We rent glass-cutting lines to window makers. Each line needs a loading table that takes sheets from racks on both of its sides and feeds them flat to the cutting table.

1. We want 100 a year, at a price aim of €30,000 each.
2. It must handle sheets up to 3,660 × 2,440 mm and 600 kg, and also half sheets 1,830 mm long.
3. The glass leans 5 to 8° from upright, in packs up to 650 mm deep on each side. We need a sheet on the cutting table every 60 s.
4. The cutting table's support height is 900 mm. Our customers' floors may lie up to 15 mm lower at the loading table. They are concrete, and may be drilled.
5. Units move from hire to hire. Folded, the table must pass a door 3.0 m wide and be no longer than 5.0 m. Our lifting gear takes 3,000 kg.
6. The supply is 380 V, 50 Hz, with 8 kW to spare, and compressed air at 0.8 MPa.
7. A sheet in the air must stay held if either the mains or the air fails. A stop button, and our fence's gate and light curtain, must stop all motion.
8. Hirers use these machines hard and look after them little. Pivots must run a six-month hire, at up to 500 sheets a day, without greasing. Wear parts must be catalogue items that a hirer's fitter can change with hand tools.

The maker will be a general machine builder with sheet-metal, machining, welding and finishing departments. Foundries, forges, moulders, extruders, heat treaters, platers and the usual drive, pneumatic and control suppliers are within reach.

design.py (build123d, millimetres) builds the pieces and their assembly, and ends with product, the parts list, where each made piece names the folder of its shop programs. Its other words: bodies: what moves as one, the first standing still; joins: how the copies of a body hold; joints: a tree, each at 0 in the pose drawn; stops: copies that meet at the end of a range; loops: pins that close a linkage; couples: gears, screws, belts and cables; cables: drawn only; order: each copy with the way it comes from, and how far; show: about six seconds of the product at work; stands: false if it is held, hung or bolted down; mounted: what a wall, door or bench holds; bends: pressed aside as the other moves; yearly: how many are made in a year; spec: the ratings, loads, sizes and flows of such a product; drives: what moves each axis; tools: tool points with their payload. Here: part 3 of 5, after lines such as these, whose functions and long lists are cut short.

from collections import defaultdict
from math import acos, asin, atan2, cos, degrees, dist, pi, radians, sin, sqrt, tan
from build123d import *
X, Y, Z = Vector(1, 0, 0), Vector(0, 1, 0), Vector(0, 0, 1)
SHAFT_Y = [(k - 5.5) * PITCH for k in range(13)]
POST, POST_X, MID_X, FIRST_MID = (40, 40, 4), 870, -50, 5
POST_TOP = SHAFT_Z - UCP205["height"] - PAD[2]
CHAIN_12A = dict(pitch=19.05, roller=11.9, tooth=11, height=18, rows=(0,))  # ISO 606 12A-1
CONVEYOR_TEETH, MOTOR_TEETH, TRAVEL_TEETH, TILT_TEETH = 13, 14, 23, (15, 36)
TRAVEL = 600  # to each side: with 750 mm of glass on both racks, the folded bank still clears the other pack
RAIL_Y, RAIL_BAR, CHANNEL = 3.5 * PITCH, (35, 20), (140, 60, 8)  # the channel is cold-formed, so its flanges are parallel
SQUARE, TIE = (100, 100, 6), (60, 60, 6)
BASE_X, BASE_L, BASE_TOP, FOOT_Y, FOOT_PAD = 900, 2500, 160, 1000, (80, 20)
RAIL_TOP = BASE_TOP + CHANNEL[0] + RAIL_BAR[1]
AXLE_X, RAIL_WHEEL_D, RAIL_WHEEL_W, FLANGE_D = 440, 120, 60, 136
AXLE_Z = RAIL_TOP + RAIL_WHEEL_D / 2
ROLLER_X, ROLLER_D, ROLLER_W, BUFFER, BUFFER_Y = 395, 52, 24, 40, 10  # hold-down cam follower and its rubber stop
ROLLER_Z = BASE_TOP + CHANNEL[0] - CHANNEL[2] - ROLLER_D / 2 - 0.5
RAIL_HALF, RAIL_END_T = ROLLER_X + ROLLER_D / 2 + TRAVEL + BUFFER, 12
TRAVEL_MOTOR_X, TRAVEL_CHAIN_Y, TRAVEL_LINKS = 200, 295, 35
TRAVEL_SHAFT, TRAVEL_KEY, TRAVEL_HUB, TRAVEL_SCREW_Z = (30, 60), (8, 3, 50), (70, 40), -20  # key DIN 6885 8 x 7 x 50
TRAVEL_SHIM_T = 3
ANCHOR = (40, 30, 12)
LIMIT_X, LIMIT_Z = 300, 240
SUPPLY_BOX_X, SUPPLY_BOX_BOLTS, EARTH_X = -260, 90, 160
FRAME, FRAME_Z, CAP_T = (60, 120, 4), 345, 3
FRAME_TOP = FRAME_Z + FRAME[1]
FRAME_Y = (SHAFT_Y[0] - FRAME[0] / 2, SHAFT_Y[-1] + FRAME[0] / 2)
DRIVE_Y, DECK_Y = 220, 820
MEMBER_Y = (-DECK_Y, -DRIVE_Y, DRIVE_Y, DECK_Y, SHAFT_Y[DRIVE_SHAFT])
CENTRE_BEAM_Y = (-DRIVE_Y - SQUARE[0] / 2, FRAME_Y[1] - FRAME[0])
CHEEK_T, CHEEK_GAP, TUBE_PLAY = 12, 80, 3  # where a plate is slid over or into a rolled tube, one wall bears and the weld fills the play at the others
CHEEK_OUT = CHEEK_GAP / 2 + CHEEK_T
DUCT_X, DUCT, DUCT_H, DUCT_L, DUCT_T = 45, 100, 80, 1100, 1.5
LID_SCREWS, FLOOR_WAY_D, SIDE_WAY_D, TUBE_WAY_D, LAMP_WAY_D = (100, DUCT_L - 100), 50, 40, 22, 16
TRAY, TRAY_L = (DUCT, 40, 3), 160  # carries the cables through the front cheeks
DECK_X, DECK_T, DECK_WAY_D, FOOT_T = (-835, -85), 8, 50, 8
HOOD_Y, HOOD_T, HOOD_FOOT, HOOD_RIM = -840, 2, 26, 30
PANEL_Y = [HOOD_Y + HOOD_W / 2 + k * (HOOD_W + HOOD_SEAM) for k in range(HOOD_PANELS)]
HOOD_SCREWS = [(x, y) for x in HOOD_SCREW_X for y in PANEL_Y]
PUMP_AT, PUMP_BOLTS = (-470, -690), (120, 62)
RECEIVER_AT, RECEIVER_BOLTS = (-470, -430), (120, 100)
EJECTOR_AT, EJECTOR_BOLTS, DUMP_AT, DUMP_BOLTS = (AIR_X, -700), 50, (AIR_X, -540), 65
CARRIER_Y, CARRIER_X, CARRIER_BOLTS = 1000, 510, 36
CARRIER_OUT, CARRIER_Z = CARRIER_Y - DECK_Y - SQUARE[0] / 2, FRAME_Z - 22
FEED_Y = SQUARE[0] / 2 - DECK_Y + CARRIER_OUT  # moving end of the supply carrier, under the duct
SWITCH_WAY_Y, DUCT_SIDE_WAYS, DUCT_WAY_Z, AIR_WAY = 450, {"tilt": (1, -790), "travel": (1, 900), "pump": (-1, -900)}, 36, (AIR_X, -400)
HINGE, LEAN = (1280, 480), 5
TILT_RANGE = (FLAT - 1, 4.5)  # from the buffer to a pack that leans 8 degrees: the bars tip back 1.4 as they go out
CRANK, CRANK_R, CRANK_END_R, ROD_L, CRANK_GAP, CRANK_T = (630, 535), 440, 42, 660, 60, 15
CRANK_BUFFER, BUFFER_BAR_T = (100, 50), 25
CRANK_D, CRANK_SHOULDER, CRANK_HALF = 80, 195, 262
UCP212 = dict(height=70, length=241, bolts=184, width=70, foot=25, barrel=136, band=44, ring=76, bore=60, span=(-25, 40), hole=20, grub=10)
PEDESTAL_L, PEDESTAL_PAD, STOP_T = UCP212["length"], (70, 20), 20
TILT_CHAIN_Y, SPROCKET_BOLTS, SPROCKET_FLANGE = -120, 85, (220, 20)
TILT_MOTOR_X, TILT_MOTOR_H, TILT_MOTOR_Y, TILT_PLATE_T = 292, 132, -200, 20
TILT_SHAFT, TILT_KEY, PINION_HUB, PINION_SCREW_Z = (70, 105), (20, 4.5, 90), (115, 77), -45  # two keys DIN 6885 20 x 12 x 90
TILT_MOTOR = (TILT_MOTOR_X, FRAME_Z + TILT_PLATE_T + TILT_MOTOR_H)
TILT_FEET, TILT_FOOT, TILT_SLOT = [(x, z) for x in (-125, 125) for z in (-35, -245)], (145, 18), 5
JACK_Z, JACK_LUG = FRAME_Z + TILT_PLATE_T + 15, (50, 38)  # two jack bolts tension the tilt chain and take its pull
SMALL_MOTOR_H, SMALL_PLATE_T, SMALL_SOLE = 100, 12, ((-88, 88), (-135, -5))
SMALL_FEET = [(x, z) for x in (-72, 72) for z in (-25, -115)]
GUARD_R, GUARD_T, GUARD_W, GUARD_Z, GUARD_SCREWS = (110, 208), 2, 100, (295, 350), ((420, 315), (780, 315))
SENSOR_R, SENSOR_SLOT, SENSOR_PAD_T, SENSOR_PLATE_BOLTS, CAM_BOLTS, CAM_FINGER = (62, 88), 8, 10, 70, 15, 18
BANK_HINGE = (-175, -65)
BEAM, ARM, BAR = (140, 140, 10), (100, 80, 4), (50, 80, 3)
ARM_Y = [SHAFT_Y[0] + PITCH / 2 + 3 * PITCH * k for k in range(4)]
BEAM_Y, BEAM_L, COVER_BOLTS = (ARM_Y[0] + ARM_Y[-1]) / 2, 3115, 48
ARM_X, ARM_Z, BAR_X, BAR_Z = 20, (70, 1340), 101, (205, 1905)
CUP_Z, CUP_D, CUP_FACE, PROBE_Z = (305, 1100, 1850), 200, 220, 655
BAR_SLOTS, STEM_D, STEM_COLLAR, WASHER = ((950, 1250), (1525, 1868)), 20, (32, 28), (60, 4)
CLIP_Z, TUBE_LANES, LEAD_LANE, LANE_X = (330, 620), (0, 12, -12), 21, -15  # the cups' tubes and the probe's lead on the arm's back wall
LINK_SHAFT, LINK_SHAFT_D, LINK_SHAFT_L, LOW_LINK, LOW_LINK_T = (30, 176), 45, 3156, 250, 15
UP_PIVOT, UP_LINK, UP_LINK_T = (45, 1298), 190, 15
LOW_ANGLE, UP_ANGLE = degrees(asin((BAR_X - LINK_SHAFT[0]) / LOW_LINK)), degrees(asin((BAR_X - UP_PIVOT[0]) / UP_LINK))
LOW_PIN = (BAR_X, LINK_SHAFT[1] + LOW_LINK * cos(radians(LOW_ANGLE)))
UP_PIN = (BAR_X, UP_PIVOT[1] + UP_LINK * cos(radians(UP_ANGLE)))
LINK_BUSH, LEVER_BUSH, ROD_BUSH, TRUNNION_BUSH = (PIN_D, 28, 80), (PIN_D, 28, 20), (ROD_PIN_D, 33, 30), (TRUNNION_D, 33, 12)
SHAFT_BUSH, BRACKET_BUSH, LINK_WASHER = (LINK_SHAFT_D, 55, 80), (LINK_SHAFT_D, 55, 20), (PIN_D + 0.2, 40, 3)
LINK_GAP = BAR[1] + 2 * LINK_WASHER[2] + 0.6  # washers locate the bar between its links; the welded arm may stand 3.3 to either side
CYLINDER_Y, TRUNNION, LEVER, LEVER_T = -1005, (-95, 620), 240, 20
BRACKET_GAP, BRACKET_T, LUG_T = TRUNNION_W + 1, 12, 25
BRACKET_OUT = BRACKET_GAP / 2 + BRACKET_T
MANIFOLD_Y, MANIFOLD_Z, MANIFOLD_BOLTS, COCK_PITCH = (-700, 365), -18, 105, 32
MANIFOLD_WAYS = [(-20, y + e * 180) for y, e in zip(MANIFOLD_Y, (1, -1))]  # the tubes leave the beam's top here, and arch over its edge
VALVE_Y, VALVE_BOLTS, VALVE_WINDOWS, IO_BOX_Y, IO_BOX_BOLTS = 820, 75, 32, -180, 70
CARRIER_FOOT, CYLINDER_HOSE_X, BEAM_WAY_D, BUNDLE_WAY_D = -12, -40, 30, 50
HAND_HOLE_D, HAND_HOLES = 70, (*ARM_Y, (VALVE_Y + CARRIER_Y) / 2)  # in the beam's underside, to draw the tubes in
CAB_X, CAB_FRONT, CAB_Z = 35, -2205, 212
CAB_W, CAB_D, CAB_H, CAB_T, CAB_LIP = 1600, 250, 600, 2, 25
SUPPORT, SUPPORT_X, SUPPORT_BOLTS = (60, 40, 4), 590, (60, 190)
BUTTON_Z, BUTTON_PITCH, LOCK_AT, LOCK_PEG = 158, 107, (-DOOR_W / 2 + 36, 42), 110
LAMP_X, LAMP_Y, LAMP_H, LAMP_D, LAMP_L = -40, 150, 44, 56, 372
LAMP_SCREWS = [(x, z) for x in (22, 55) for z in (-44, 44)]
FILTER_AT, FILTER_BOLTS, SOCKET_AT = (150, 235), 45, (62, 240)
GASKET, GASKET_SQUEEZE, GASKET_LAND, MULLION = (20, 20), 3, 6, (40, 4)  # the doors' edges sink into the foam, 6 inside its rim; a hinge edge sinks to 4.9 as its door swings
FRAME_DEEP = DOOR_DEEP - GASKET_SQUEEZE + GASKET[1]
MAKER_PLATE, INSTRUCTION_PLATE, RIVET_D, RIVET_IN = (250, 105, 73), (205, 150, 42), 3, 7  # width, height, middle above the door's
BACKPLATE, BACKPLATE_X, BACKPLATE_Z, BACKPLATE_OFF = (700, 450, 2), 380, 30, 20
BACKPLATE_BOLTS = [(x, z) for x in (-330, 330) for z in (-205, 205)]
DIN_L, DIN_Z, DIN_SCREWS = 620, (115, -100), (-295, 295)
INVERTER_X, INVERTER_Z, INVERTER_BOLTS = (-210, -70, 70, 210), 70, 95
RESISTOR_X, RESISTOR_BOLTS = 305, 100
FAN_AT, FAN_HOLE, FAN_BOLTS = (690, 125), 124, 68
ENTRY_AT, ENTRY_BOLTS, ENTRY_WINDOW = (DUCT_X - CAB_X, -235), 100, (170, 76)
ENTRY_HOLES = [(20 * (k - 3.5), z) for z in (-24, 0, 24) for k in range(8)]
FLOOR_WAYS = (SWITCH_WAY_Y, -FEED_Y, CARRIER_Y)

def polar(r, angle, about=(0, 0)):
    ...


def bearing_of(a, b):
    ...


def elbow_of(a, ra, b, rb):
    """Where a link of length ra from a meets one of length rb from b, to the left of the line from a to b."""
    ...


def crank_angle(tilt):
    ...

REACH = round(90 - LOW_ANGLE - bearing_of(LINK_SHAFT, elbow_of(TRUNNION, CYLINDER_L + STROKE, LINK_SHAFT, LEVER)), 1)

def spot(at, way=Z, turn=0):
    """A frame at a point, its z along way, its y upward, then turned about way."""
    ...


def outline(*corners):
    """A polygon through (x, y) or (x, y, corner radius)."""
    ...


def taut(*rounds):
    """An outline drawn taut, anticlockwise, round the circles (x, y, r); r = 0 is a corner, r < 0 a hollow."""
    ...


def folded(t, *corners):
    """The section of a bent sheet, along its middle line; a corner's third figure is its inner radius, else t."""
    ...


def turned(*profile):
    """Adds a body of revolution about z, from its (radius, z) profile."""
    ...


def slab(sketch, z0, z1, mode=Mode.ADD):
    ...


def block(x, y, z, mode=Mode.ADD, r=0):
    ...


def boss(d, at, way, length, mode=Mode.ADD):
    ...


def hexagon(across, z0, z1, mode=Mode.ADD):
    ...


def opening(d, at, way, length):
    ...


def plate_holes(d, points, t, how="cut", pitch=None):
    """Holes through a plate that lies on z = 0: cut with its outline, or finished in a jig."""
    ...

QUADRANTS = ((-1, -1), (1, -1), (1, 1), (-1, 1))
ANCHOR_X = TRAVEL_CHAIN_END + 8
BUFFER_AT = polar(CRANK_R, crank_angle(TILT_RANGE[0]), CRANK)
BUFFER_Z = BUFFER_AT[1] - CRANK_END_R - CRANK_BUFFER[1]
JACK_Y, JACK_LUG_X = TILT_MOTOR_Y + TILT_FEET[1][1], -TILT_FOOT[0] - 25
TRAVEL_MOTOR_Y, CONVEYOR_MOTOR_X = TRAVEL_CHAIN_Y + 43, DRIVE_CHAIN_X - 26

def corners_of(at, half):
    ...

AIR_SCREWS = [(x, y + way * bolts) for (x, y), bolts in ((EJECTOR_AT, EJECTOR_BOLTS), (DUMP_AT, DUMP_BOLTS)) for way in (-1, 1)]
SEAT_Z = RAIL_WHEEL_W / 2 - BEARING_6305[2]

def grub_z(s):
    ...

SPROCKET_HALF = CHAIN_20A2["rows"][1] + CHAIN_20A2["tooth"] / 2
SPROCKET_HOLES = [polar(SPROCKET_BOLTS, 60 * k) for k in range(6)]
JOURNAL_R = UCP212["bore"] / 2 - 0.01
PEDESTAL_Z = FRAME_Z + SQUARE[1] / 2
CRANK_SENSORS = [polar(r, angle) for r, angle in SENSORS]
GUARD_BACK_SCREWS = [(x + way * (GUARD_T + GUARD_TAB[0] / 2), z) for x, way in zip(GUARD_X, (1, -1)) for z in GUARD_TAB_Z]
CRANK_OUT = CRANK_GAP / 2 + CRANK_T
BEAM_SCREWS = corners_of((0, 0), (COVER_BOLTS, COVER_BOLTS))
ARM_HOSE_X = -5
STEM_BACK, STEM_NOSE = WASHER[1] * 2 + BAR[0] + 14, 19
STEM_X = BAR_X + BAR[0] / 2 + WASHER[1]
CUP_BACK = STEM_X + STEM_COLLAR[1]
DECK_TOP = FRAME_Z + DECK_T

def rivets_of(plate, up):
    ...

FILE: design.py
def name_plate(plate):
    w, h, _ = plate
    with BuildPart() as p:
        block((-w / 2, w / 2), (-h / 2, h / 2), (0, 1), r=3)
        plate_holes(RIVET_D + 0.1, rivets_of(plate, 0), 1)
    return p.part


def make_maker_plate():
    return name_plate(MAKER_PLATE)


def make_instruction_plate():
    return name_plate(INSTRUCTION_PLATE)


def make_legend_plate():
    with BuildPart() as p:
        block((-15, 15), (-15, 36), (0, 1), r=3)
        plate_holes(22.5, [(0, 0)], 1)
    return p.part


def panel_device(*head, behind=45):
    """A device for a 22 mm panel hole (IEC 60947-5-1): head profile above z = 0, M22 x 1 barrel below."""
    with BuildPart() as p:
        turned((0, -behind), (10, -behind), (10, -12), (11, -12), (11, 0), *head)
    return p.part


def make_stop_button():
    return panel_device((15, 0), (15, 10), (12, 10), (12, 20), (20, 20), (20, 30, 6), (0, 34))


def make_reset_button():
    return panel_device((14.5, 0), (14.5, 10, 2), (11, 10), (11, 13, 1), (0, 13))


def make_blanking_plug():
    return panel_device((14.5, 0), (14.5, 4, 2), (0, 4), behind=13)


def make_pendant_socket():
    return panel_device((15, 0), (15, 8), (12, 8), (12, 36, 3), (0, 36), behind=25)


def make_isolator_handle():  # it takes three padlocks when off; drawn fixed
    with BuildPart() as p:
        turned((0, -12), (11, -12), (11, 0), (0, 0))
        block((-32, 32), (-32, 32), (0, 10), r=6)
        boss(54, (0, 0, 10), Z, 8)
        block((-7, 7), (-27, 27), (18, 32), r=5)
    return p.part


ISOLATOR = (64, 74, 56)


def make_isolator():  # z = 0 is the inside of the wall; it screws on the handle's barrel
    w, h, deep = ISOLATOR
    with BuildPart() as p:
        block((-w / 2, w / 2), (-h / 2, h / 2), (0, deep), r=3)
        opening(22, (0, 0, 0), Z, 12)
    return p.part


def make_ring_nut():
    with BuildPart() as p:
        hexagon(27, 0, 6)
        plate_holes(22, [(0, 0)], 6)
    return p.part


LOCK_DEEP = FRAME_DEEP + CAB_T + MULLION[1] + 0.1
LOCK_CAM, LOCK_RAMP = (35, 12, 3), (18, 14, 28)  # reach, hub radius and thickness; width, length and angle


def make_lock_body():
    with BuildPart() as p:
        block((-17, 17), (-LOCK_PEG - 18, 22), (0, 10), r=5)
        boss(22, (0, 0, 0), -Z, LOCK_DEEP)
        boss(8, (0, -LOCK_PEG, 0), -Z, 4)
        opening(12.1, (0, 0, 20), -Z, LOCK_DEEP + 20)
    return p.part


def make_lock_handle():
    with BuildPart() as p:
        block((-10, 10), (-LOCK_PEG - 6, 12), (10.1, 18), r=5)
        boss(12, (0, 0, 11), -Z, LOCK_DEEP + 11.1)
        block((-4, 4), (-4, 4), (-LOCK_DEEP - 3, -LOCK_DEEP))
        opening(5, (0, 0, -LOCK_DEEP - 3), Z, 12)
        opening(9, (0, 18 - LOCK_PEG, 18), -Z, 1.5)
    return p.part


def make_lock_cam():  # its ramp runs up behind the mullion, and draws the door into the gasket
    (reach, r, t), (wide, long, angle) = LOCK_CAM, LOCK_RAMP
    with BuildPart() as p:
        boss(2 * r, (0, 0, 0), Z, t)
        slab(outline((-reach, -r, 4), (0, -r), (0, 0), (-reach, 0)), 0, t)
        extrude(Plane.YZ.offset(-reach) * folded(t, (-1, t / 2), (2.5, t / 2), polar(long, -angle, (2.5, t / 2))), amount=wide, dir=X)
        block((-4.1, 4.1), (-4.1, 4.1), (0, t), Mode.SUBTRACT)
    return p.part


def make_lamp_bracket():
    """Upright at x = 0, its foot toward +x."""
    t = CAB_T
    with BuildPart() as p:
        slab(folded(t, (-t / 2, LAMP_H + 26), (-t / 2, t / 2), (70, t / 2)), -56, 56)
        for way in (-1, 1):
            block((-t - 1, 1), (14, LAMP_H + 30), sorted((way * 26, way * 60)), Mode.SUBTRACT)
        for x, z in LAMP_SCREWS:
            opening(4.5, (x, -1, z), Y, t + 2)
        opening(5.5, (1, LAMP_H, 0), -X, t + 2)
        opening(10, (1, LAMP_H + 15, 0), -X, t + 2)  # lead
    return p.part


LAMP_TIER = 60


def make_lamp_body():
    """Base, spindle and end cap of the signal tower, along z; an M5 thread in each end."""
    r, tiers = LAMP_D / 2, 10 + 3 * LAMP_TIER
    with BuildPart() as p:
        turned((0, 0), (r, 0, 3), (r, 10), (r - 6, 10), (r - 6, tiers), (r, tiers), (r, LAMP_L - 45), (r - 6, LAMP_L - 35), (r - 6, LAMP_L), (0, LAMP_L))
        opening(5, (0, 0, 0), Z, 10)
        opening(5, (0, 0, LAMP_L), -Z, 10)
    return p.part


def make_lamp_tier():
    r = LAMP_D / 2
    with BuildPart() as p:
        turned((r - 6, 0), (r - 1.5, 0), (r, 3), (r, LAMP_TIER - 3), (r - 1.5, LAMP_TIER), (r - 6, LAMP_TIER))
    return p.part


def make_filter_regulator():  # z = 0 is the cabinet's wall
    with BuildPart() as p:
        block((-FILTER_BOLTS - 10, FILTER_BOLTS + 10), (-12, 12), (0, 3), r=3)
        plate_holes(4.5, [(-FILTER_BOLTS, 0), (FILTER_BOLTS, 0)], 3)
        block((-28, 28), (-24, 24), (3, 66), r=4)
        boss(34, (0, 24, 38), Y, 42)
        boss(14, (0, 0, 66), Z, 10)
        boss(48, (0, 0, 76), Z, 26)
    return p.part


def make_filter_bowl():
    with BuildPart() as p:
        boss(48, (0, -24, 38), -Y, 110)
        boss(14, (0, -134, 38), -Y, 18)  # drain
    return p.part


def make_backplate_boss():
    with BuildPart() as p:
        turned((0, 0), (16, 0), (16, 2), (8, 2), (8, BACKPLATE_OFF), (0, BACKPLATE_OFF))
        plate_holes(6, [(0, 0)], BACKPLATE_OFF)
    return p.part


def backplate(screws):
    w, h, t = BACKPLATE
    with BuildPart() as p:
        block((-w / 2, w / 2), (-h / 2, h / 2), (0, t), r=5)
        plate_holes(6.6, BACKPLATE_BOLTS, t)
        plate_holes(3.2, screws, t)
    return p.part


RAIL_SCREWS = [(x, z) for x in DIN_SCREWS for z in DIN_Z]
INVERTER_SCREWS = [(x, INVERTER_Z + way * INVERTER_BOLTS) for x in INVERTER_X for way in (-1, 1)] + corners_of((0, 0), (RESISTOR_X, RESISTOR_BOLTS))


def make_control_backplate():
    return backplate(RAIL_SCREWS)


def make_drive_backplate():
    return backplate(INVERTER_SCREWS)


def make_din_rail():  # EN 60715 TH35-7.5
    section = outline((-17.5, 7.5), (-17.5, 6.5), (-13.5, 6.5), (-13.5, 0), (13.5, 0), (13.5, 6.5), (17.5, 6.5), (17.5, 7.5), (12.5, 7.5), (12.5, 1), (-12.5, 1), (-12.5, 7.5))
    with BuildPart() as p:
        extrude(Plane.YZ * section, amount=DIN_L / 2, both=True)
        plate_holes(4.5, [(x, 0) for x in DIN_SCREWS], 1)
    return p.part


def din_unit(w, h, deep, terminals):
    """A case that clips on a TH35 rail, with a row of screw terminals above and below."""
    with BuildPart() as p:
        block((-w / 2, w / 2), (-h / 2, h / 2), (4, deep * 0.7))
        block((-w / 2, w / 2), (-h / 4, h / 4), (deep * 0.7, deep))
        block((-w, w), (-17.5, 17.5), (6.5, 7.5), Mode.SUBTRACT)
        block((-w, w), (-15.5, 15.5), (0, 7.5), Mode.SUBTRACT)
        with Locations((0, 0, deep * 0.7)):
            with GridLocations(w / terminals, h * 0.75, terminals, 2):
                Cylinder(min(3, w / terminals / 3), 8, mode=Mode.SUBTRACT)
    return p.part


def make_main_breaker():
    return din_unit(72, 85, 75, 4)


def make_drive_breaker():
    return din_unit(54, 85, 75, 3)


def make_control_breaker():
    return din_unit(36, 85, 75, 2)


def make_motor_breaker():
    return din_unit(45, 90, 80, 3)


def make_power_supply():
    return din_unit(63, 125, 115, 4)


def make_safety_relay():
    return din_unit(45, 100, 115, 6)


def make_plc():
    return din_unit(220, 90, 85, 20)


def make_contactor():
    return din_unit(45, 78, 88, 3)


def make_brake_relays():
    return din_unit(64, 78, 70, 4)


def make_terminal_strip():
    return din_unit(260, 52, 48, 26)


def make_inverter():
    with BuildPart() as p:
        block((-45, 45), (-82, 82), (0, 145), r=5)
        block((-20, 20), (-INVERTER_BOLTS - 8, INVERTER_BOLTS + 8), (0, 2))
        plate_holes(4.5, [(0, -INVERTER_BOLTS), (0, INVERTER_BOLTS)], 2)
        block((-30, 30), (5, 68), (145, 152), r=3)
        for k in range(6):
            block((14 * k - 38, 14 * k - 32), (-82, 82), (6, 45), Mode.SUBTRACT)
    return p.part


def make_brake_resistor():  # takes what the sinking bank gives back
    with BuildPart() as p:
        block((-30, 30), (12 - RESISTOR_BOLTS, RESISTOR_BOLTS - 12), (0, 30), r=3)
        block((-20, 20), (-RESISTOR_BOLTS - 8, RESISTOR_BOLTS + 8), (0, 2))
        plate_holes(4.5, [(0, -RESISTOR_BOLTS), (0, RESISTOR_BOLTS)], 2)
    return p.part


def filter_grille(deep):
    """A louvre and its filter mat, in a wall whose outside is z = 0."""
    half = FAN_HOLE / 2 - 0.5
    with BuildPart() as p:
        block((-FAN_BOLTS - 6, FAN_BOLTS + 6), (-FAN_BOLTS - 6, FAN_BOLTS + 6), (0, 3), r=4)
        block((-half, half), (-half, half), (-deep, 7), r=5)
        plate_holes(4.5, corners_of((0, 0), (FAN_BOLTS, FAN_BOLTS)), 3)
        opening(115, (0, 0, -deep), Z, deep)
        for k in range(11):
            block((-38, 38), (8 * k - 42.5, 8 * k - 37.5), (0, 7), Mode.SUBTRACT)
    return p.part


def make_filter_fan():  # in the cabinet's floor
    return filter_grille(60)


def make_outlet_filter():  # in the left end wall
    return filter_grille(20)


def make_cable_entry():
    with BuildPart() as p:
        block((-ENTRY_BOLTS - 10, ENTRY_BOLTS + 10), (-ENTRY_WINDOW[1] / 2 - 10, ENTRY_WINDOW[1] / 2 + 10), (0, 3), r=8)
        plate_holes(4.5, [(-ENTRY_BOLTS, 0), (ENTRY_BOLTS, 0)], 3)
        plate_holes(17, ENTRY_HOLES, 3)
    return p.part


# ---------------------------------------------------------------- screws, nuts and pins

FLANGE_HEAD = {8: (13, 8, 17, 1.2), 10: (15, 9, 21, 1.5), 16: (21, 14, 33, 2.4)}  # DIN 6921: across flats, height, flange, its rim


def make_grommet(d, wall, blind=False):
    r = d / 2
    middle = ((r - 3, 0), (0, 0), (0, 2)) if blind else ((r - 3, 2),)
    with BuildPart() as p:
        turned(*middle, (r + 3, 2), (r + 3, 0), (r, 0), (r, -wall), (r + 0.7, -wall), (r - 0.5, -wall - 2.5), (r - 3, -wall - 2.5))
    return p.part


def make_flange_bolt(d, length):  # the serrations under the head that lock it are not drawn
    across_flats, high, flange_d, rim = FLANGE_HEAD[d]
    with BuildPart() as p:
        turned((0, -length), (d / 2, -length), (d / 2, 0), (flange_d / 2, 0), (flange_d / 2, rim), (0, rim))
        hexagon(across_flats, rim, high)
    return p.part


def make_jack_bolt(length):
    with BuildPart() as p:
        hexagon(24, 0, 10)
        boss(16, (0, 0, 0), -Z, length)
    return p.part


def make_rivet(d, grip):
    with BuildPart() as p:
        boss(d, (0, 0, 0), -Z, grip)
        for z, way in ((0, 1), (-grip, -1)):
            turned((0, z), (0.87 * d, z), (0.6 * d, z + way * 0.6 * d, 0.5 * d), (0, z + way * 0.6 * d))
    return p.part


def make_earth_stud():
    with BuildPart() as p:
        turned((0, 0), (6.5, 0), (6.5, 1), (3, 1), (3, 12), (0, 12))
    return p.part


EARTH_LUG_L = 24


def make_earth_lug():
    with BuildPart() as p:
        slab(taut((0, 0, 6), (EARTH_LUG_L - 4, 0, 3)), 0, 1)
        plate_holes(6.4, [(0, 0)], 1)
        boss(6, (EARTH_LUG_L - 10, 0, 3), X, 10)
    return p.part


def make_button_screw(d, length, head, high):
    with BuildPart() as p:
        turned((0, -length), (d / 2, -length), (d / 2, 0), (head / 2, 0), (head / 2, high * 0.3), (head / 4, high), (0, high))
        hexagon(d * 0.6, high * 0.4, high, Mode.SUBTRACT)
    return p.part


def make_tapping_screw():
    with BuildPart() as p:
        turned((0, -9.5), (0.4, -9.5), (2.1, -6.1), (2.1, 0), (4, 0), (4, 2), (2.6, 3.5), (0, 3.5))
    return p.part


def make_set_screw(d, length):
    with BuildPart() as p:
        turned((0, -length), (d / 2 - 0.6, -length), (d / 2, 0.6 - length), (d / 2, 0), (0, 0))
        hexagon(d / 2, -length * 0.4, 0, Mode.SUBTRACT)
    return p.part


def make_nut(d, across, high):
    with BuildPart() as p:
        hexagon(across, 0, high)
        plate_holes(d, [(0, 0)], high)
    return p.part


def make_lock_nut(d, across, high, collar):
    with BuildPart() as p:
        hexagon(across, 0, high)
        turned((0, high), (0.47 * across, high), (0.4 * across, high + collar), (0, high + collar))
        plate_holes(d, [(0, 0)], high + collar)
    return p.part


def make_washer(bore, outside, t):
    with BuildPart() as p:
        boss(outside, (0, 0, 0), Z, t)
        plate_holes(bore, [(0, 0)], t)
    return p.part


def make_spring_pin(d, length):
    with BuildPart() as p:
        Cylinder(d / 2, length)
        Cylinder(d * 0.3, length, mode=Mode.SUBTRACT)
    return p.part


# ---------------------------------------------------------------- where every copy goes, and in which order
# Welds are MIG fillets on tube and plate, and TIG seams on sheet.

PLACES, BODIES, JOINS = defaultdict(list), defaultdict(list), []
JOINTS, LOOPS, COUPLES, STOPS, DRIVES, TOOLS = [], [], [], [], [], []
NAMED = {}


def figures(v):
    return [round(c, 4) + 0.0 for c in v]


def listed(v):
    return list(v) if isinstance(v, (list, tuple)) else [v]


def join(copies, partners, how):
    """Joins each copy to its partner or partners; one name serves all copies."""
    for name, others in zip(copies, [partners] * len(copies) if isinstance(partners, (str, tuple)) else partners):
        JOINS.extend([name, other, how] for other in listed(others))


class Bench:
    """A sub-assembly: pieces are put on it step by step, in its own frame."""

    def __init__(self, name, body, frame=Location()):
        self.name, self.body, self.frame, self.steps = name, body, frame, []

    def point(self, *at):
        return figures((self.frame * Pos(*at)).position)

    def way(self, v):
        return figures((self.frame * Pos(v)).position - self.frame.position)

    def new(self, piece, place, body=None):
        PLACES[piece].append(self.frame * place)
        name = f"{piece}-{len(PLACES[piece])}"
        BODIES[body or self.body].append(name)
        return name

    def step(self, names, way, travel, **more):
        self.steps.append({"put": names, **({"from": self.way(way), "travel": travel} if self.steps and travel else {}), **more})

    def put(self, piece, places, way=None, travel=20, body=None, to=None, by="weld", **more):
        """Each copy comes from way, or else along its own z (from behind, if travel is negative)."""
        places, steps = listed(places), defaultdict(list)
        names = [self.new(piece, place, body) for place in places]
        for name, place in zip(names, places):
            own = ((place * Pos(Z)).position - place.position) * (1 if travel >= 0 else -1)
            steps[tuple(figures(own if way is None else way))].append(name)
        for direction, copies in steps.items():
            self.step(copies, Vector(direction), abs(travel), **more)
        if to:
            join(names, to, by)
        return names

    def unit(self, parts, way, travel):
        """The parts of one bought unit, (piece, place, body), in one step."""
        names = [self.new(*part) for part in parts]
        self.step(names, way, travel)
        return names

    def take(self, bench, way, travel):
        self.steps.append({"group": bench.name, "steps": bench.steps})
        self.steps.append({"put": ["@" + bench.name], "from": self.way(way), "travel": travel})

    def joint(self, name, on, at, axis, kind="hinge", **more):
        JOINTS.append({"name": name, "type": kind, "on": on, "moves": more.pop("moves", name), "at": self.point(*at), "axis": self.way(axis), **more})


def across(point, y, way=-Y, turn=0):
    """A frame at a point of the x-z section; for way = -Y its x and y are the section's."""
    return spot((point[0], y, point[1]), way, turn)


BOTH = (-1, 1)
SIDES = {"B": Location(), "A": Rot(0, 0, 180)}
BANK = Pos(HINGE[0], 0, HINGE[1]) * Rot(0, LEAN, 0) * Pos(-BANK_HINGE[0], 0, -BANK_HINGE[1])


def fit_earth_stud(bench, place, part):
    bench.put("Earth stud", place, to=part)
    bench.put("Earth lug", place * Pos(0, 0, 1))
    bench.put("Lock nut M6", place * Pos(0, 0, 2))


def build_base():
    b = Bench("base", "base")
    ties = b.put("Base tie", spot((0, TRAVEL_CHAIN_Y, BASE_TOP - TIE[1] / 2), X))
    beams = [b.put("Base beam", spot((e * BASE_X, 0, BASE_TOP - SQUARE[1] / 2), -Y), X * e, to=ties[0])[0] for e in BOTH]
    ties += b.put("Base tie", spot((0, -TRAVEL_CHAIN_Y, BASE_TOP - TIE[1] / 2), X), Z, 80, to=tuple(beams))
    b.put("Square cap", [spot((e * BASE_X, f * BASE_L / 2, BASE_TOP - SQUARE[1] / 2), Y * f) for e in BOTH for f in BOTH], to=[n for n in beams for f in BOTH])
    feet = [(e * BASE_X, f * FOOT_Y) for e in BOTH for f in BOTH]
    pad_z = BASE_TOP - SQUARE[1] - FOOT_PAD[1]
    b.put("Foot pad", [Pos(x, y, pad_z) for x, y in feet], -Z, to=[n for n in beams for f in BOTH])
    ends = []
    for side, rail in zip(SIDES.values(), ("Free rail bar", "Rail bar")):
        middle = BASE_TOP + CHANNEL[0] / 2
        channel = b.put("Rail channel", side * Plane((0, RAIL_Y - CHANNEL[1] / 2, middle), x_dir=-Z, z_dir=X).location, Z, to=tuple(beams))[0]
        NAMED.setdefault("rails", []).extend(b.put(rail, side * spot((0, RAIL_Y, RAIL_TOP - RAIL_BAR[1] / 2), X), Z, to=channel))
        b.put("Rail end", side * spot((RAIL_HALF, RAIL_Y, middle), X), to=channel)
        b.put("Rail end", side * spot((-RAIL_HALF - RAIL_END_T, RAIL_Y, middle), X), travel=-20, to=channel)
        ends += [side * spot((e * RAIL_HALF, RAIL_Y + BUFFER_Y, ROLLER_Z), X * -e) for e in BOTH]
    b.put("Limit target", [spot((e * (LIMIT_X + TRAVEL), CHANNEL[1] / 2 - RAIL_Y, LIMIT_Z), Y) for e in BOTH], to=channel)
    b.put("Chain anchor", [spot((TRAVEL_MOTOR_X + e * ANCHOR_X, TRAVEL_CHAIN_Y, BASE_TOP), X * e) for e in BOTH], Z, to=[ties[0], beams[1]])
    NAMED["buffers"] = b.put("Buffer", ends)
    b.put("Thin nut M20", [Pos(x, y, pad_z - 10) for x, y in feet], -Z)
    NAMED["feet"] = b.put("Levelling foot", [spot((x, y, 0), Z, 180 * (x > 0)) for x, y in feet], -Z, 70)
    chain_z = BASE_TOP + CHAIN_12A["height"] / 2
    NAMED["travel chain"] = b.put("Travel chain", spot((TRAVEL_MOTOR_X, TRAVEL_CHAIN_Y, chain_z), -Y), Z, 40)[0]
    b.put("Lock nut M8", [spot((TRAVEL_MOTOR_X + e * (ANCHOR_X + ANCHOR[2]), TRAVEL_CHAIN_Y, chain_z), X * e) for e in BOTH])
    box = spot((SUPPLY_BOX_X, -TRAVEL_CHAIN_Y - TIE[0] / 2, BASE_TOP - TIE[1] / 2), -Y)
    b.put("Supply box", box)
    b.put("Screw M6x12", [box * Pos(e * SUPPLY_BOX_BOLTS, 0, 4) for e in BOTH])
    fit_earth_stud(b, box * Pos(EARTH_X, 0, 0) * Rot(0, 0, 180), ties[1])
    return b


def weld_frame(c):
    """The carriage's weldment."""
    beam_z, member_z, member_half = FRAME_Z + FRAME[1] / 2, FRAME_Z - SQUARE[1] / 2, POST_X + FRAME[0] / 2
    member = lambda y: spot((0, y, member_z), X)
    cheek = lambda e, off: across((0, 0), e * (RAIL_Y + off * (CHEEK_GAP + CHEEK_T) / 2) + CHEEK_T / 2)
    # The side beams are threaded through the inner cheeks while all are loose, so that the windows set their pitch
    inner = c.put("Cheek", cheek(-1, -1))
    sides = tuple(c.put("Side beam", [spot((e * POST_X, FRAME_Y[0], beam_z), Y) for e in BOTH], Y, 800, to=inner[0]))
    inner += c.put("Cheek", cheek(1, -1), Y, 1120, to=sides)
    members = c.put("Cross member", [member(y) for y in MEMBER_Y[:4]], -Z, to=sides)
    centre = c.put("Centre beam", spot((MID_X, CENTRE_BEAM_Y[0], beam_z), Y), Y, 2500, to=(*members[1:], inner[1]))[0]
    posts = [(e * POST_X, y, n) for y in SHAFT_Y for e, n in zip(BOTH, sides)]
    posts += [(MID_X, y, centre) for y in SHAFT_Y[FIRST_MID:-1]]

    def stand(these):
        made = c.put("Post", [Pos(x, y, FRAME_TOP) for x, y, n in these], to=[n for x, y, n in these])
        c.put("Post pad", [Pos(x, y, POST_TOP) for x, y, n in these], to=made)

    stand([p for p in posts if abs(p[1]) == RAIL_Y])
    outer = [c.put("Cheek", cheek(e, 1), Y * e, 1020, to=sides + (centre,) * (e > 0))[0] for e in BOTH]
    c.put("Cable tray", across((DUCT_X, FRAME_Z), -DUCT_L - 2), -Y, TRAY_L, to=(inner[0], outer[0]))
    members += c.put("Cross member", member(MEMBER_Y[4]), -Z, to=(*sides, centre))
    front, rear = c.put("End beam", [spot((0, y, beam_z), X) for y in (SHAFT_Y[0], SHAFT_Y[-1])], Z, 140, to=[sides, (*sides, centre)])
    stand([p for p in posts if abs(p[1]) != RAIL_Y] + [(MID_X, SHAFT_Y[-1], rear)])
    c.put("Frame cap", [spot((e * POST_X, y, beam_z), Y * f) for e in BOTH for y, f in zip(FRAME_Y, BOTH)] + [spot((MID_X, CENTRE_BEAM_Y[0], beam_z), -Y)],
          to=[n for n in sides for f in BOTH] + [centre])
    c.put("Square cap", [spot((e * member_half, y, member_z), X * e) for y in MEMBER_Y for e in BOTH], to=[n for n in members for e in BOTH])
    for side, (outer, near, far, last) in zip(SIDES.values(), (members[:4], members[3::-1])):
        pedestals = c.put("Pedestal", [side * spot((CRANK[0], e * DRIVE_Y, PEDESTAL_Z), X) for e in BOTH], Z, to=[near, far])
        pads = c.put("Pedestal pad", [side * Pos(CRANK[0], e * DRIVE_Y, FRAME_Z + SQUARE[1]) for e in BOTH], to=pedestals)
        c.put("Bearing stop", [side * spot((CRANK[0] - PEDESTAL_L / 2, e * DRIVE_Y, FRAME_Z), -X) for e in BOTH], to=list(zip(pedestals, pads)))
        c.put("Sensor pad", side * across((CRANK[0], PEDESTAL_Z), -DRIVE_Y - SQUARE[0] / 2), to=pedestals[0])
        c.put("Buffer bar", side * Pos(BUFFER_AT[0], 0, BUFFER_Z - BUFFER_BAR_T), -Z, 60, to=(near, far))
        plate = c.put("Tilt motor plate", side * Pos(TILT_MOTOR_X, 0, FRAME_Z), to=(outer, near))
        c.put("Jack lug", side * spot((TILT_MOTOR_X + JACK_LUG_X, JACK_Y, FRAME_Z + TILT_PLATE_T), -X), Z, 45, to=plate)
        c.put("Carrier bracket", side * Pos(CARRIER_X, CARRIER_Y, CARRIER_Z), to=last)
    c.put("Carrier bracket", Pos(DUCT_X, FEED_Y, CARRIER_Z), to=members[0])
    plate = c.put("Travel motor plate", Pos(TRAVEL_MOTOR_X, 0, FRAME_Z), to=tuple(members[2:4]))
    c.put("Conveyor motor plate", Pos(CONVEYOR_MOTOR_X, MEMBER_Y[4], FRAME_Z), to=members[4])
    c.put("Pump deck", Pos(0, 0, FRAME_Z), to=tuple(members[:2]))
    hangers = c.put("Cabinet hanger", [Pos(e * SUPPORT_X, SHAFT_Y[0], CAB_Z) for e in BOTH], -Z, to=front)
    fronts = [spot((e * SUPPORT_X, CAB_FRONT + 8, CAB_Z - SUPPORT[1] / 2), -Y) for e in BOTH]
    c.put("Support cap", fronts, to=c.put("Cabinet support", fronts, -Z, to=hangers))
    fit_earth_stud(c, spot((EARTH_X, SHAFT_Y[0], FRAME_Z), -Z, 90), front)
    fit_earth_stud(c, spot((TRAVEL_MOTOR_X + 70, TRAVEL_MOTOR_Y + 160, FRAME_Z), -Z), plate[0])

def fit_running_gear(c):
    for k, (e, f) in enumerate(QUADRANTS, 1):
        name, axle = f"rail wheel {k}", spot((e * AXLE_X, f * RAIL_Y, AXLE_Z), Y * f)
        w = Bench(name, name, axle)
        wheel = w.put("Rail wheel", Location())[0]
        for way, z in ((-1, -RAIL_WHEEL_W / 2), (1, SEAT_Z)):
            outer, inner = w.unit([("Wheel bearing outer", Pos(0, 0, z), name), ("Wheel bearing inner", Pos(0, 0, z), "carriage")], Z * way, 20)
            join([outer], wheel, "press")
            if way < 0:
                w.put("Bearing spacer", Pos(0, 0, -SEAT_Z), travel=45, body="carriage")
        w.joint(name, "carriage", (0, 0, 0), Z)
        c.take(w, -Z, 270)
        c.put("Axle spacer", [axle * Pos(0, 0, z) for z in (-CHEEK_GAP / 2, RAIL_WHEEL_W / 2)], -Z, 220)
        c.put("Axle", axle * Pos(0, 0, -CHEEK_OUT), travel=-135)
        c.put("Washer M20", axle * Pos(0, 0, CHEEK_OUT), travel=30)
        c.put("Lock nut M20", axle * Pos(0, 0, CHEEK_OUT + 3), travel=30)
        COUPLES.append({"follows": name, "drive": "travel", "friction": True, "between": [wheel, NAMED["rails"][f < 0]]})
    c.put("Thin nut M12", [spot((e * LIMIT_X, CHEEK_OUT - RAIL_Y, LIMIT_Z), Y) for e in BOTH])
    # The limit targets leave no room for a second nut, so adhesive locks these two in the inner cheek's thread
    c.put("Proximity switch", [spot((e * LIMIT_X, CHEEK_GAP / 2 - RAIL_Y - 2, LIMIT_Z), Y) for e in BOTH], travel=30, to="Cheek-1", by="glue")


def drive_unit(c, name, parts, face, teeth_place, set_screw, screw_place):
    """A gearmotor with its sprocket keyed on; gives the case, the output and the sprocket."""
    m = Bench(name, name, c.frame)
    case, output = m.unit([(parts[0], face[0], "carriage"), (parts[1], face[1], name)], Z, 0)
    outward = (face[1] * Pos(Z)).position - face[1].position
    teeth = m.put(parts[2], teeth_place, outward, 110)[0]
    m.put(set_screw, teeth_place * screw_place)
    m.joint(name, "carriage", face[1].position, outward)
    return m, case, output, teeth


def fit_carrier_end(bench, place):
    bench.put("Carrier end", place)
    bench.put("Screw M6x12", [place * Pos(e * CARRIER_BOLTS, 0, 4) for e in BOTH])


def fit_travel_drive(c):
    fit_carrier_end(c, spot((DUCT_X, FEED_Y, CARRIER_Z), -Z))
    at = (TRAVEL_MOTOR_X, TRAVEL_MOTOR_Y, FRAME_Z - TRAVEL_SHIM_T - SMALL_MOTOR_H)
    m, case, output, teeth = drive_unit(c, "travel motor", ("Travel gearmotor", "Travel output", "Travel sprocket"), (spot(at, -Y, 180), spot(at, -Y)),
                                        spot((at[0], TRAVEL_CHAIN_Y, at[2]), -Y), "Set screw M8x16", spot((0, -TRAVEL_SHAFT[0] / 2 - 16, TRAVEL_SCREW_Z), -Y))
    m.put("Travel motor shim", spot((*at[:2], FRAME_Z - TRAVEL_SHIM_T), Z, 180), body="carriage")
    c.take(m, -Z, 200)
    c.put("Bolt M10x30", [spot(at, -Y, 180) * spot((x, 15 - SMALL_MOTOR_H, z), Y) for x, z in SMALL_FEET], travel=35)
    COUPLES.append({"follows": "travel motor", "drive": "travel", "ratio": -360 / (TRAVEL_TEETH * CHAIN_12A["pitch"]), "between": [teeth, NAMED["travel chain"]]})
    # 1.1 kW, 39:1: 270 N m on a 70 mm radius
    DRIVES.append({"joint": "travel", "by": [case, output], "rated": 3600, "peak": 7000, "speed": 260, "brake": True})


def fit_vacuum_plant(c):
    c.put("Deck grommet", [Pos(*at, DECK_TOP) for at in (RECEIVER_AT, AIR_WAY)])
    for piece, at, bolts in (("Vacuum pump", PUMP_AT, PUMP_BOLTS), ("Receiver", RECEIVER_AT, RECEIVER_BOLTS)):
        c.put(piece, Pos(*at, DECK_TOP))
        c.put("Bolt M8x16", [Pos(x, y, DECK_TOP + FOOT_T) for x, y in corners_of(at, bolts)])
    c.put("Ejector", Pos(*EJECTOR_AT, DECK_TOP))
    c.put("Dump valve", Pos(*DUMP_AT, DECK_TOP))
    c.put("Screw M6x12", [Pos(x, y, DECK_TOP + 4) for x, y in AIR_SCREWS])
    h = Bench("hood", "carriage")
    h.put("Hood rim", across((0, 0), HOOD_Y), to=h.put("Hood", across((0, 0), PANEL_Y[0])))
    c.take(h, Z, 300)
    c.put("Hood", [across((0, 0), y) for y in PANEL_Y[1:]], Z, 300)
    c.put("Screw M6x12", [Pos(x, y, DECK_TOP + HOOD_T) for x, y in HOOD_SCREWS])
    for way in (-Y, Y):
        d = Bench(f"duct {len(PLACES['Duct']) + 1}", "carriage", across((DUCT_X, FRAME_Z), 0, way))
        d.put("Duct", Location())
        d.put(f"Grommet {FLOOR_WAY_D}", [spot((0, 0, z), -Y) for z in FLOOR_WAYS])
        d.put(f"Grommet {SIDE_WAY_D}", [spot((e * DUCT / 2, DUCT_WAY_Z, -y), X * e) for e, y in (DUCT_SIDE_WAYS["tilt"], DUCT_SIDE_WAYS["pump"])])
        c.take(d, Z, 240)
    c.put("Screw M6x12", [Pos(DUCT_X, y, FRAME_Z + DUCT_T) for y in MEMBER_Y[:4]])
    for y in (0, DUCT_L):
        c.put("Duct lid", across((DUCT_X, FRAME_Z), y), Z, 140)
        c.put("Tapping screw", [spot((DUCT_X + DUCT / 2 + DUCT_T, y - z, FRAME_Z + DUCT_H - 12), X) for z in LID_SCREWS])
    for side in SIDES.values():
        fit_carrier_end(c, side * Pos(CARRIER_X, CARRIER_Y, CARRIER_Z + DECK_T))


def fit_tilt_drive(c, side):
    """Gearmotor, duplex chain, crank and guard of one bank; c has that side's frame."""
    name, angle = f"crank {side}", crank_angle(0)
    buffer = c.put("Crank buffer", Pos(BUFFER_AT[0], 0, BUFFER_Z), travel=30)
    k = Bench(name, name, c.frame)
    shaft = k.put("Crank shaft", across(CRANK, 0, turn=angle))[0]
    plate = k.put("Crank plate", across(CRANK, -CRANK_GAP / 2, turn=angle), -Y, 240, to=shaft)
    STOPS.append({"joint": f"tilt {side}", "at": TILT_RANGE[0], "between": plate + buffer})
    k.put("Crank plate", across(CRANK, CRANK_OUT, turn=angle), Y, 240, to=shaft)
    k.put("Sprocket flange", across(CRANK, TILT_CHAIN_Y + SPROCKET_HALF, Y), -Y, 190, to=shaft)
    wheel = k.put("Tilt sprocket", across(CRANK, TILT_CHAIN_Y), -Y, 170)[0]
    k.put("Bolt M16x40", [across(CRANK, TILT_CHAIN_Y) * Pos(x, y, 20 - SPROCKET_HALF) for x, y in SPROCKET_HOLES], travel=45)
    bearings = [across(CRANK, e * DRIVE_Y, Y * e) for e in BOTH]
    for e, place in zip(BOTH, bearings):
        k.unit([("Crank bearing", place, "carriage"), ("Crank bearing ring", place, name)], Y * e, 80)
    k.put("Set screw M10x12", [place * spot((0, JOURNAL_R + 12, grub_z(UCP212)), Y) for place in bearings])
    cam = across(CRANK, -CRANK_HALF, turn=angle)
    k.put("Switch cam", cam)
    k.put("Bolt M8x16", [cam * Pos(e * CAM_BOLTS, 0, 4) for e in BOTH])
    c.take(k, Z, 500)
    c.put("Bolt M16x45", [place * spot((e * UCP212["bolts"] / 2, UCP212["foot"] - UCP212["height"], 0), Y) for place in bearings for e in BOTH], travel=50)
    s = Bench(f"crank switches {side}", "carriage", c.frame * across(CRANK, -DRIVE_Y - SQUARE[0] / 2 - SENSOR_PAD_T))
    s.put("Sensor plate", Location())
    s.put("Thin nut M12", [Pos(x, y, 6) for x, y in CRANK_SENSORS])
    s.put("Proximity switch", [Pos(x, y, -SENSOR_PAD_T - 2) for x, y in CRANK_SENSORS], travel=30)
    s.put("Thin nut M12", [spot((x, y, 0), -Z) for x, y in CRANK_SENSORS])
    c.take(s, -Y, 30)
    c.put("Screw M6x12", [across(CRANK, -DRIVE_Y - SQUARE[0] / 2 - SENSOR_PAD_T) * Pos(e * SENSOR_PLATE_BOLTS, PEDESTAL_Z - CRANK[1], 6) for e in BOTH], travel=70)
    for piece, way, y, nut_x in (("Long jack bolt", -1, -DRIVE_Y, CRANK[0] - PEDESTAL_L / 2 - STOP_T), ("Short jack bolt", 1, JACK_Y, TILT_MOTOR_X + JACK_LUG_X)):
        c.put("Thin nut M16", spot((nut_x, y, JACK_Z), X * way))
        c.put(piece, spot((TILT_MOTOR_X - way * (TILT_FOOT[0] + 10), y, JACK_Z), X * way), travel=65)
    face = across(TILT_MOTOR, TILT_MOTOR_Y, Y)
    m, case, output, pinion = drive_unit(c, f"tilt motor {side}", ("Tilt gearmotor", "Tilt output", "Tilt pinion"), (face, face),
                                         across(TILT_MOTOR, TILT_CHAIN_Y, Y), "Set screw M10x12", spot((TILT_SHAFT[0] / 2 + 12, 0, PINION_SCREW_Z), X))
    c.take(m, Z, 400)
    c.put("Bolt M16x35", [face * spot((x, TILT_FOOT[1] - TILT_MOTOR_H, z), Y) for x, z in TILT_FEET], travel=45)
    chain = c.put("Tilt chain", across(TILT_MOTOR, TILT_CHAIN_Y, turn=bearing_of(TILT_MOTOR, CRANK)), travel=0, in_place="opened")[0]
    g, guard_y = Bench(f"guard {side}", "carriage", c.frame), SQUARE[0] / 2 - DRIVE_Y + GUARD_T
    rim = g.put("Guard rim", across((0, 0), guard_y + GUARD_W), Y, to=g.put("Guard face", across((0, 0), guard_y)))
    g.put("Guard tab", [across(p, guard_y + GUARD_W) for p in GUARD_BACK_SCREWS], Y, to=rim[0])
    c.take(g, Z, 500)
    c.put("Screw M6x12", [across(p, guard_y, Y) for p in GUARD_SCREWS])
    c.put("Guard back", across((0, 0), guard_y + GUARD_W + GUARD_T), Z, 500)
    c.put("Screw M6x12", [across(p, guard_y + GUARD_W + GUARD_T, Y) for p in GUARD_BACK_SCREWS], travel=0, path=[c.way(Y * 13), c.way(Z * 500)])
    c.joint(name, "carriage", (CRANK[0], 0, CRANK[1]), -Y, range=[round(crank_angle(t) - angle, 2) for t in TILT_RANGE[::-1]])
    COUPLES.append({"follows": f"tilt motor {side}", "drive": name, "between": [pinion, wheel], "belt": chain})
    # 2.2 kW, 235:1 and chain 2.4:1 give 7,300 N m at the crank; the rated sheet asks 4,550 there at most, starts included.
    # That is 25 kN on a chain that endures 38, and 1,900 N m on a gearbox of 5,000, with 90 MPa on its two keys.
    # Crank and rod add 1.3:1 in mid-swing and 4.4:1 with the bank flat, where the load is greatest: the least is stated
    DRIVES.append({"joint": f"tilt {side}", "by": [case, output], "rated": 9400, "peak": 16000, "speed": 8, "brake": True})


def weld_bank(b):
    beam = b.put("Beam", across((0, 0), BEAM_Y))[0]
    b.put("Beam insert", [across((0, 0), BEAM_Y + e * (BEAM_L / 2 - 6), Y * e) for e in BOTH], to=beam)
    for e, y in zip(BOTH, (-CRANK_GAP / 2, CRANK_OUT)):
        b.put("Tilt plate", across((0, 0), y), Y * e, BEAM_L / 2 + e * BEAM_Y, to=beam)
    lugs = b.put("Hinge lug", [across((0, 0), e * RAIL_Y + LUG_T / 2) for e in BOTH], -X, to=beam)
    brackets = [b.put("Cylinder bracket", across((0, 0), CYLINDER_Y + y), Z, 50, to=beam)[0] for y in (-BRACKET_GAP / 2, BRACKET_OUT)]
    arms = b.put("Arm", [Pos(ARM_X, y, 0) for y in ARM_Y], to=beam)
    b.put("Arm cap", [Pos(ARM_X, y, ARM_Z[1]) for y in ARM_Y], to=arms)
    b.put("Shaft bush", [across(LINK_SHAFT, y + SHAFT_BUSH[2] / 2) for y in ARM_Y], travel=90, to=arms, by="press")
    b.put("Link bush", [across(UP_PIVOT, y + LINK_BUSH[2] / 2) for y in ARM_Y], travel=90, to=arms, by="press")
    outside = lambda point, proud: [across(point, CYLINDER_Y + e * (BRACKET_OUT + proud), Y * -e) for e in BOTH]
    b.put("Bracket bush", outside(LINK_SHAFT, 1), travel=-25, to=brackets, by="press")
    b.put("Trunnion bush", outside(TRUNNION, 0), travel=-20, to=brackets, by="press")
    for e, lug in zip(BOTH, lugs):
        place = across(BANK_HINGE, e * RAIL_Y)
        join(b.unit([("Hinge bearing", place, b.body), ("Hinge bearing ball", place, "carriage")], Y * e, 40)[:1], lug, "press")
    b.put("Beam grommet", Pos(CYLINDER_HOSE_X, CYLINDER_Y, BEAM[1] / 2))
    b.put("Bundle grommet", [Pos(x, y, BEAM[1] / 2) for x, y in MANIFOLD_WAYS])
    b.put("Bundle grommet", [spot((0, y, BEAM[1] / 2 - BEAM[2]), -Z) for y in ARM_Y], travel=BEAM[1] + 10)
    b.put("Hand hole plug", [spot((0, y, -BEAM[1] / 2), -Z) for y in HAND_HOLES])
    b.put("Tube clip", [spot((ARM_X - ARM[0] / 2 + ARM[2], y, z), X) for y in ARM_Y for z in CLIP_Z], travel=ARM[0], to=[arm for arm in arms for z in CLIP_Z], by="glue")
    b.put(f"Grommet {TUBE_WAY_D}", [Pos(ARM_HOSE_X, y, ARM_Z[1] + CAP_T) for y in ARM_Y])
    covers = [across((0, 0), BEAM_Y + e * BEAM_L / 2, Y * e) for e in BOTH]
    b.put("Beam cover", covers)
    b.put("Screw M6x12", [place * Pos(x, y, CAP_T) for place in covers for x, y in BEAM_SCREWS])
    for piece, y, z, bolts in [("Manifold", y, MANIFOLD_Z, MANIFOLD_BOLTS) for y in MANIFOLD_Y] + [("Valve island", VALVE_Y, 0, VALVE_BOLTS)]:
        place = spot((-BEAM[0] / 2, y, z), -X)
        b.put(piece, place)
        b.put("Screw M6x20", [place * Pos(e * bolts, 0, 12) for e in BOTH], travel=25)
    b.put("Bank junction box", Pos(0, IO_BOX_Y, BEAM[1] / 2))
    b.put("Screw M6x12", [Pos(0, IO_BOX_Y + e * IO_BOX_BOLTS, BEAM[1] / 2 + 4) for e in BOTH])
    fit_carrier_end(b, Pos(CARRIER_FOOT, CARRIER_Y, BEAM[1] / 2))


def fit_cup_bar(b, side, k, y):
    """A cup bar with its cups, on its two pairs of links; gives the lower links."""
    name, upper, reach = f"bar {side}{k}", f"upper link {side}{k}", f"link shaft {side}"
    r = Bench(name, name, b.frame)
    bar = r.put("Cup bar", Pos(BAR_X, y, 0))[0]
    r.put("Bar cap", [spot((BAR_X, y, z), Z * e) for z, e in zip(BAR_Z, BOTH)], to=bar)
    r.put("Link bush", [across(p, y + LINK_BUSH[2] / 2) for p in (LOW_PIN, UP_PIN)], travel=90, to=bar, by="press")
    at = lambda x, way: [spot((x, y, z), way) for z in CUP_Z]
    r.put("Cup washer", at(STEM_X - WASHER[1], X))
    r.put("Cup stem", at(STEM_X, X), travel=80)
    r.put("Stem sleeve", at(STEM_X - WASHER[1], -X), travel=75)
    r.put("Cup washer", at(BAR_X - BAR[0] / 2, -X))
    r.put("Thin nut M20 fine", at(BAR_X - BAR[0] / 2 - WASHER[1], -X))
    r.put("Elbow", [place * Rot(0, 0, turn) for place, turn in zip(at(STEM_X - STEM_BACK, -X), (180, 0, 0))])  # the lowest one points up
    cups = [r.unit([("Cup plate", place, name), ("Cup rubber", place, name)], X, 20) for place in at(CUP_BACK, X)]
    if k in (2, 3):
        place = spot((BAR_X + BAR[0] / 2, y, PROBE_Z), X)
        r.unit([("Probe switch", place, name), ("Probe tip", place, name)], X, 65)
        r.put("Thin nut M12", spot((BAR_X - BAR[0] / 2, y, PROBE_Z), -X))
    low_pin = r.put("Link pin", across(LOW_PIN, y), travel=120, body=reach)[0]
    washers = lambda pin: [across(pin, y + e * BAR[1] / 2, Y * e) for e in BOTH]
    r.put("Link washer", washers(LOW_PIN))
    link = lambda pivot, angle, t, e: across(pivot, y + e * (LINK_GAP + t) / 2 + t / 2, turn=90 - angle)
    lower = [r.put("Lower link", link(LINK_SHAFT, LOW_ANGLE, LOW_LINK_T, e), Y * e, body=reach, to=low_pin, by="press")[0] for e in BOTH]
    b.take(r, X, 150)
    pins = b.put("Link pin", [across(p, y) for p in (UP_PIVOT, UP_PIN)], travel=120, body=upper)
    b.put("Link washer", washers(UP_PIN), body=name)
    for e in BOTH:
        b.put("Upper link", link(UP_PIVOT, UP_ANGLE, UP_LINK_T, e), Y * e, body=upper, to=tuple(pins), by="press")
    swung = polar(LOW_LINK, 90 - LOW_ANGLE - REACH, LINK_SHAFT)
    top = elbow_of(UP_PIVOT, UP_LINK, swung, UP_PIN[1] - LOW_PIN[1])
    b.joint(name, reach, (LOW_PIN[0], y, LOW_PIN[1]), Y, range=[round(90 - bearing_of(swung, top) - REACH, 2), 0])
    b.joint(upper, b.body, (UP_PIVOT[0], y, UP_PIVOT[1]), Y, range=[0, round(90 - bearing_of(UP_PIVOT, top) - UP_ANGLE, 2)])
    LOOPS.append({"between": [name, upper], "at": b.point(UP_PIN[0], y, UP_PIN[1]), "axis": b.way(Y)})
    if k == 2:
        TOOLS.append({"on": cups[1][1], "at": b.point(CUP_FACE, y, CUP_Z[1]), "payload_kg": 600})
    return [(n, link(LINK_SHAFT, LOW_ANGLE, LOW_LINK_T, e)) for n, e in zip(lower, BOTH)]
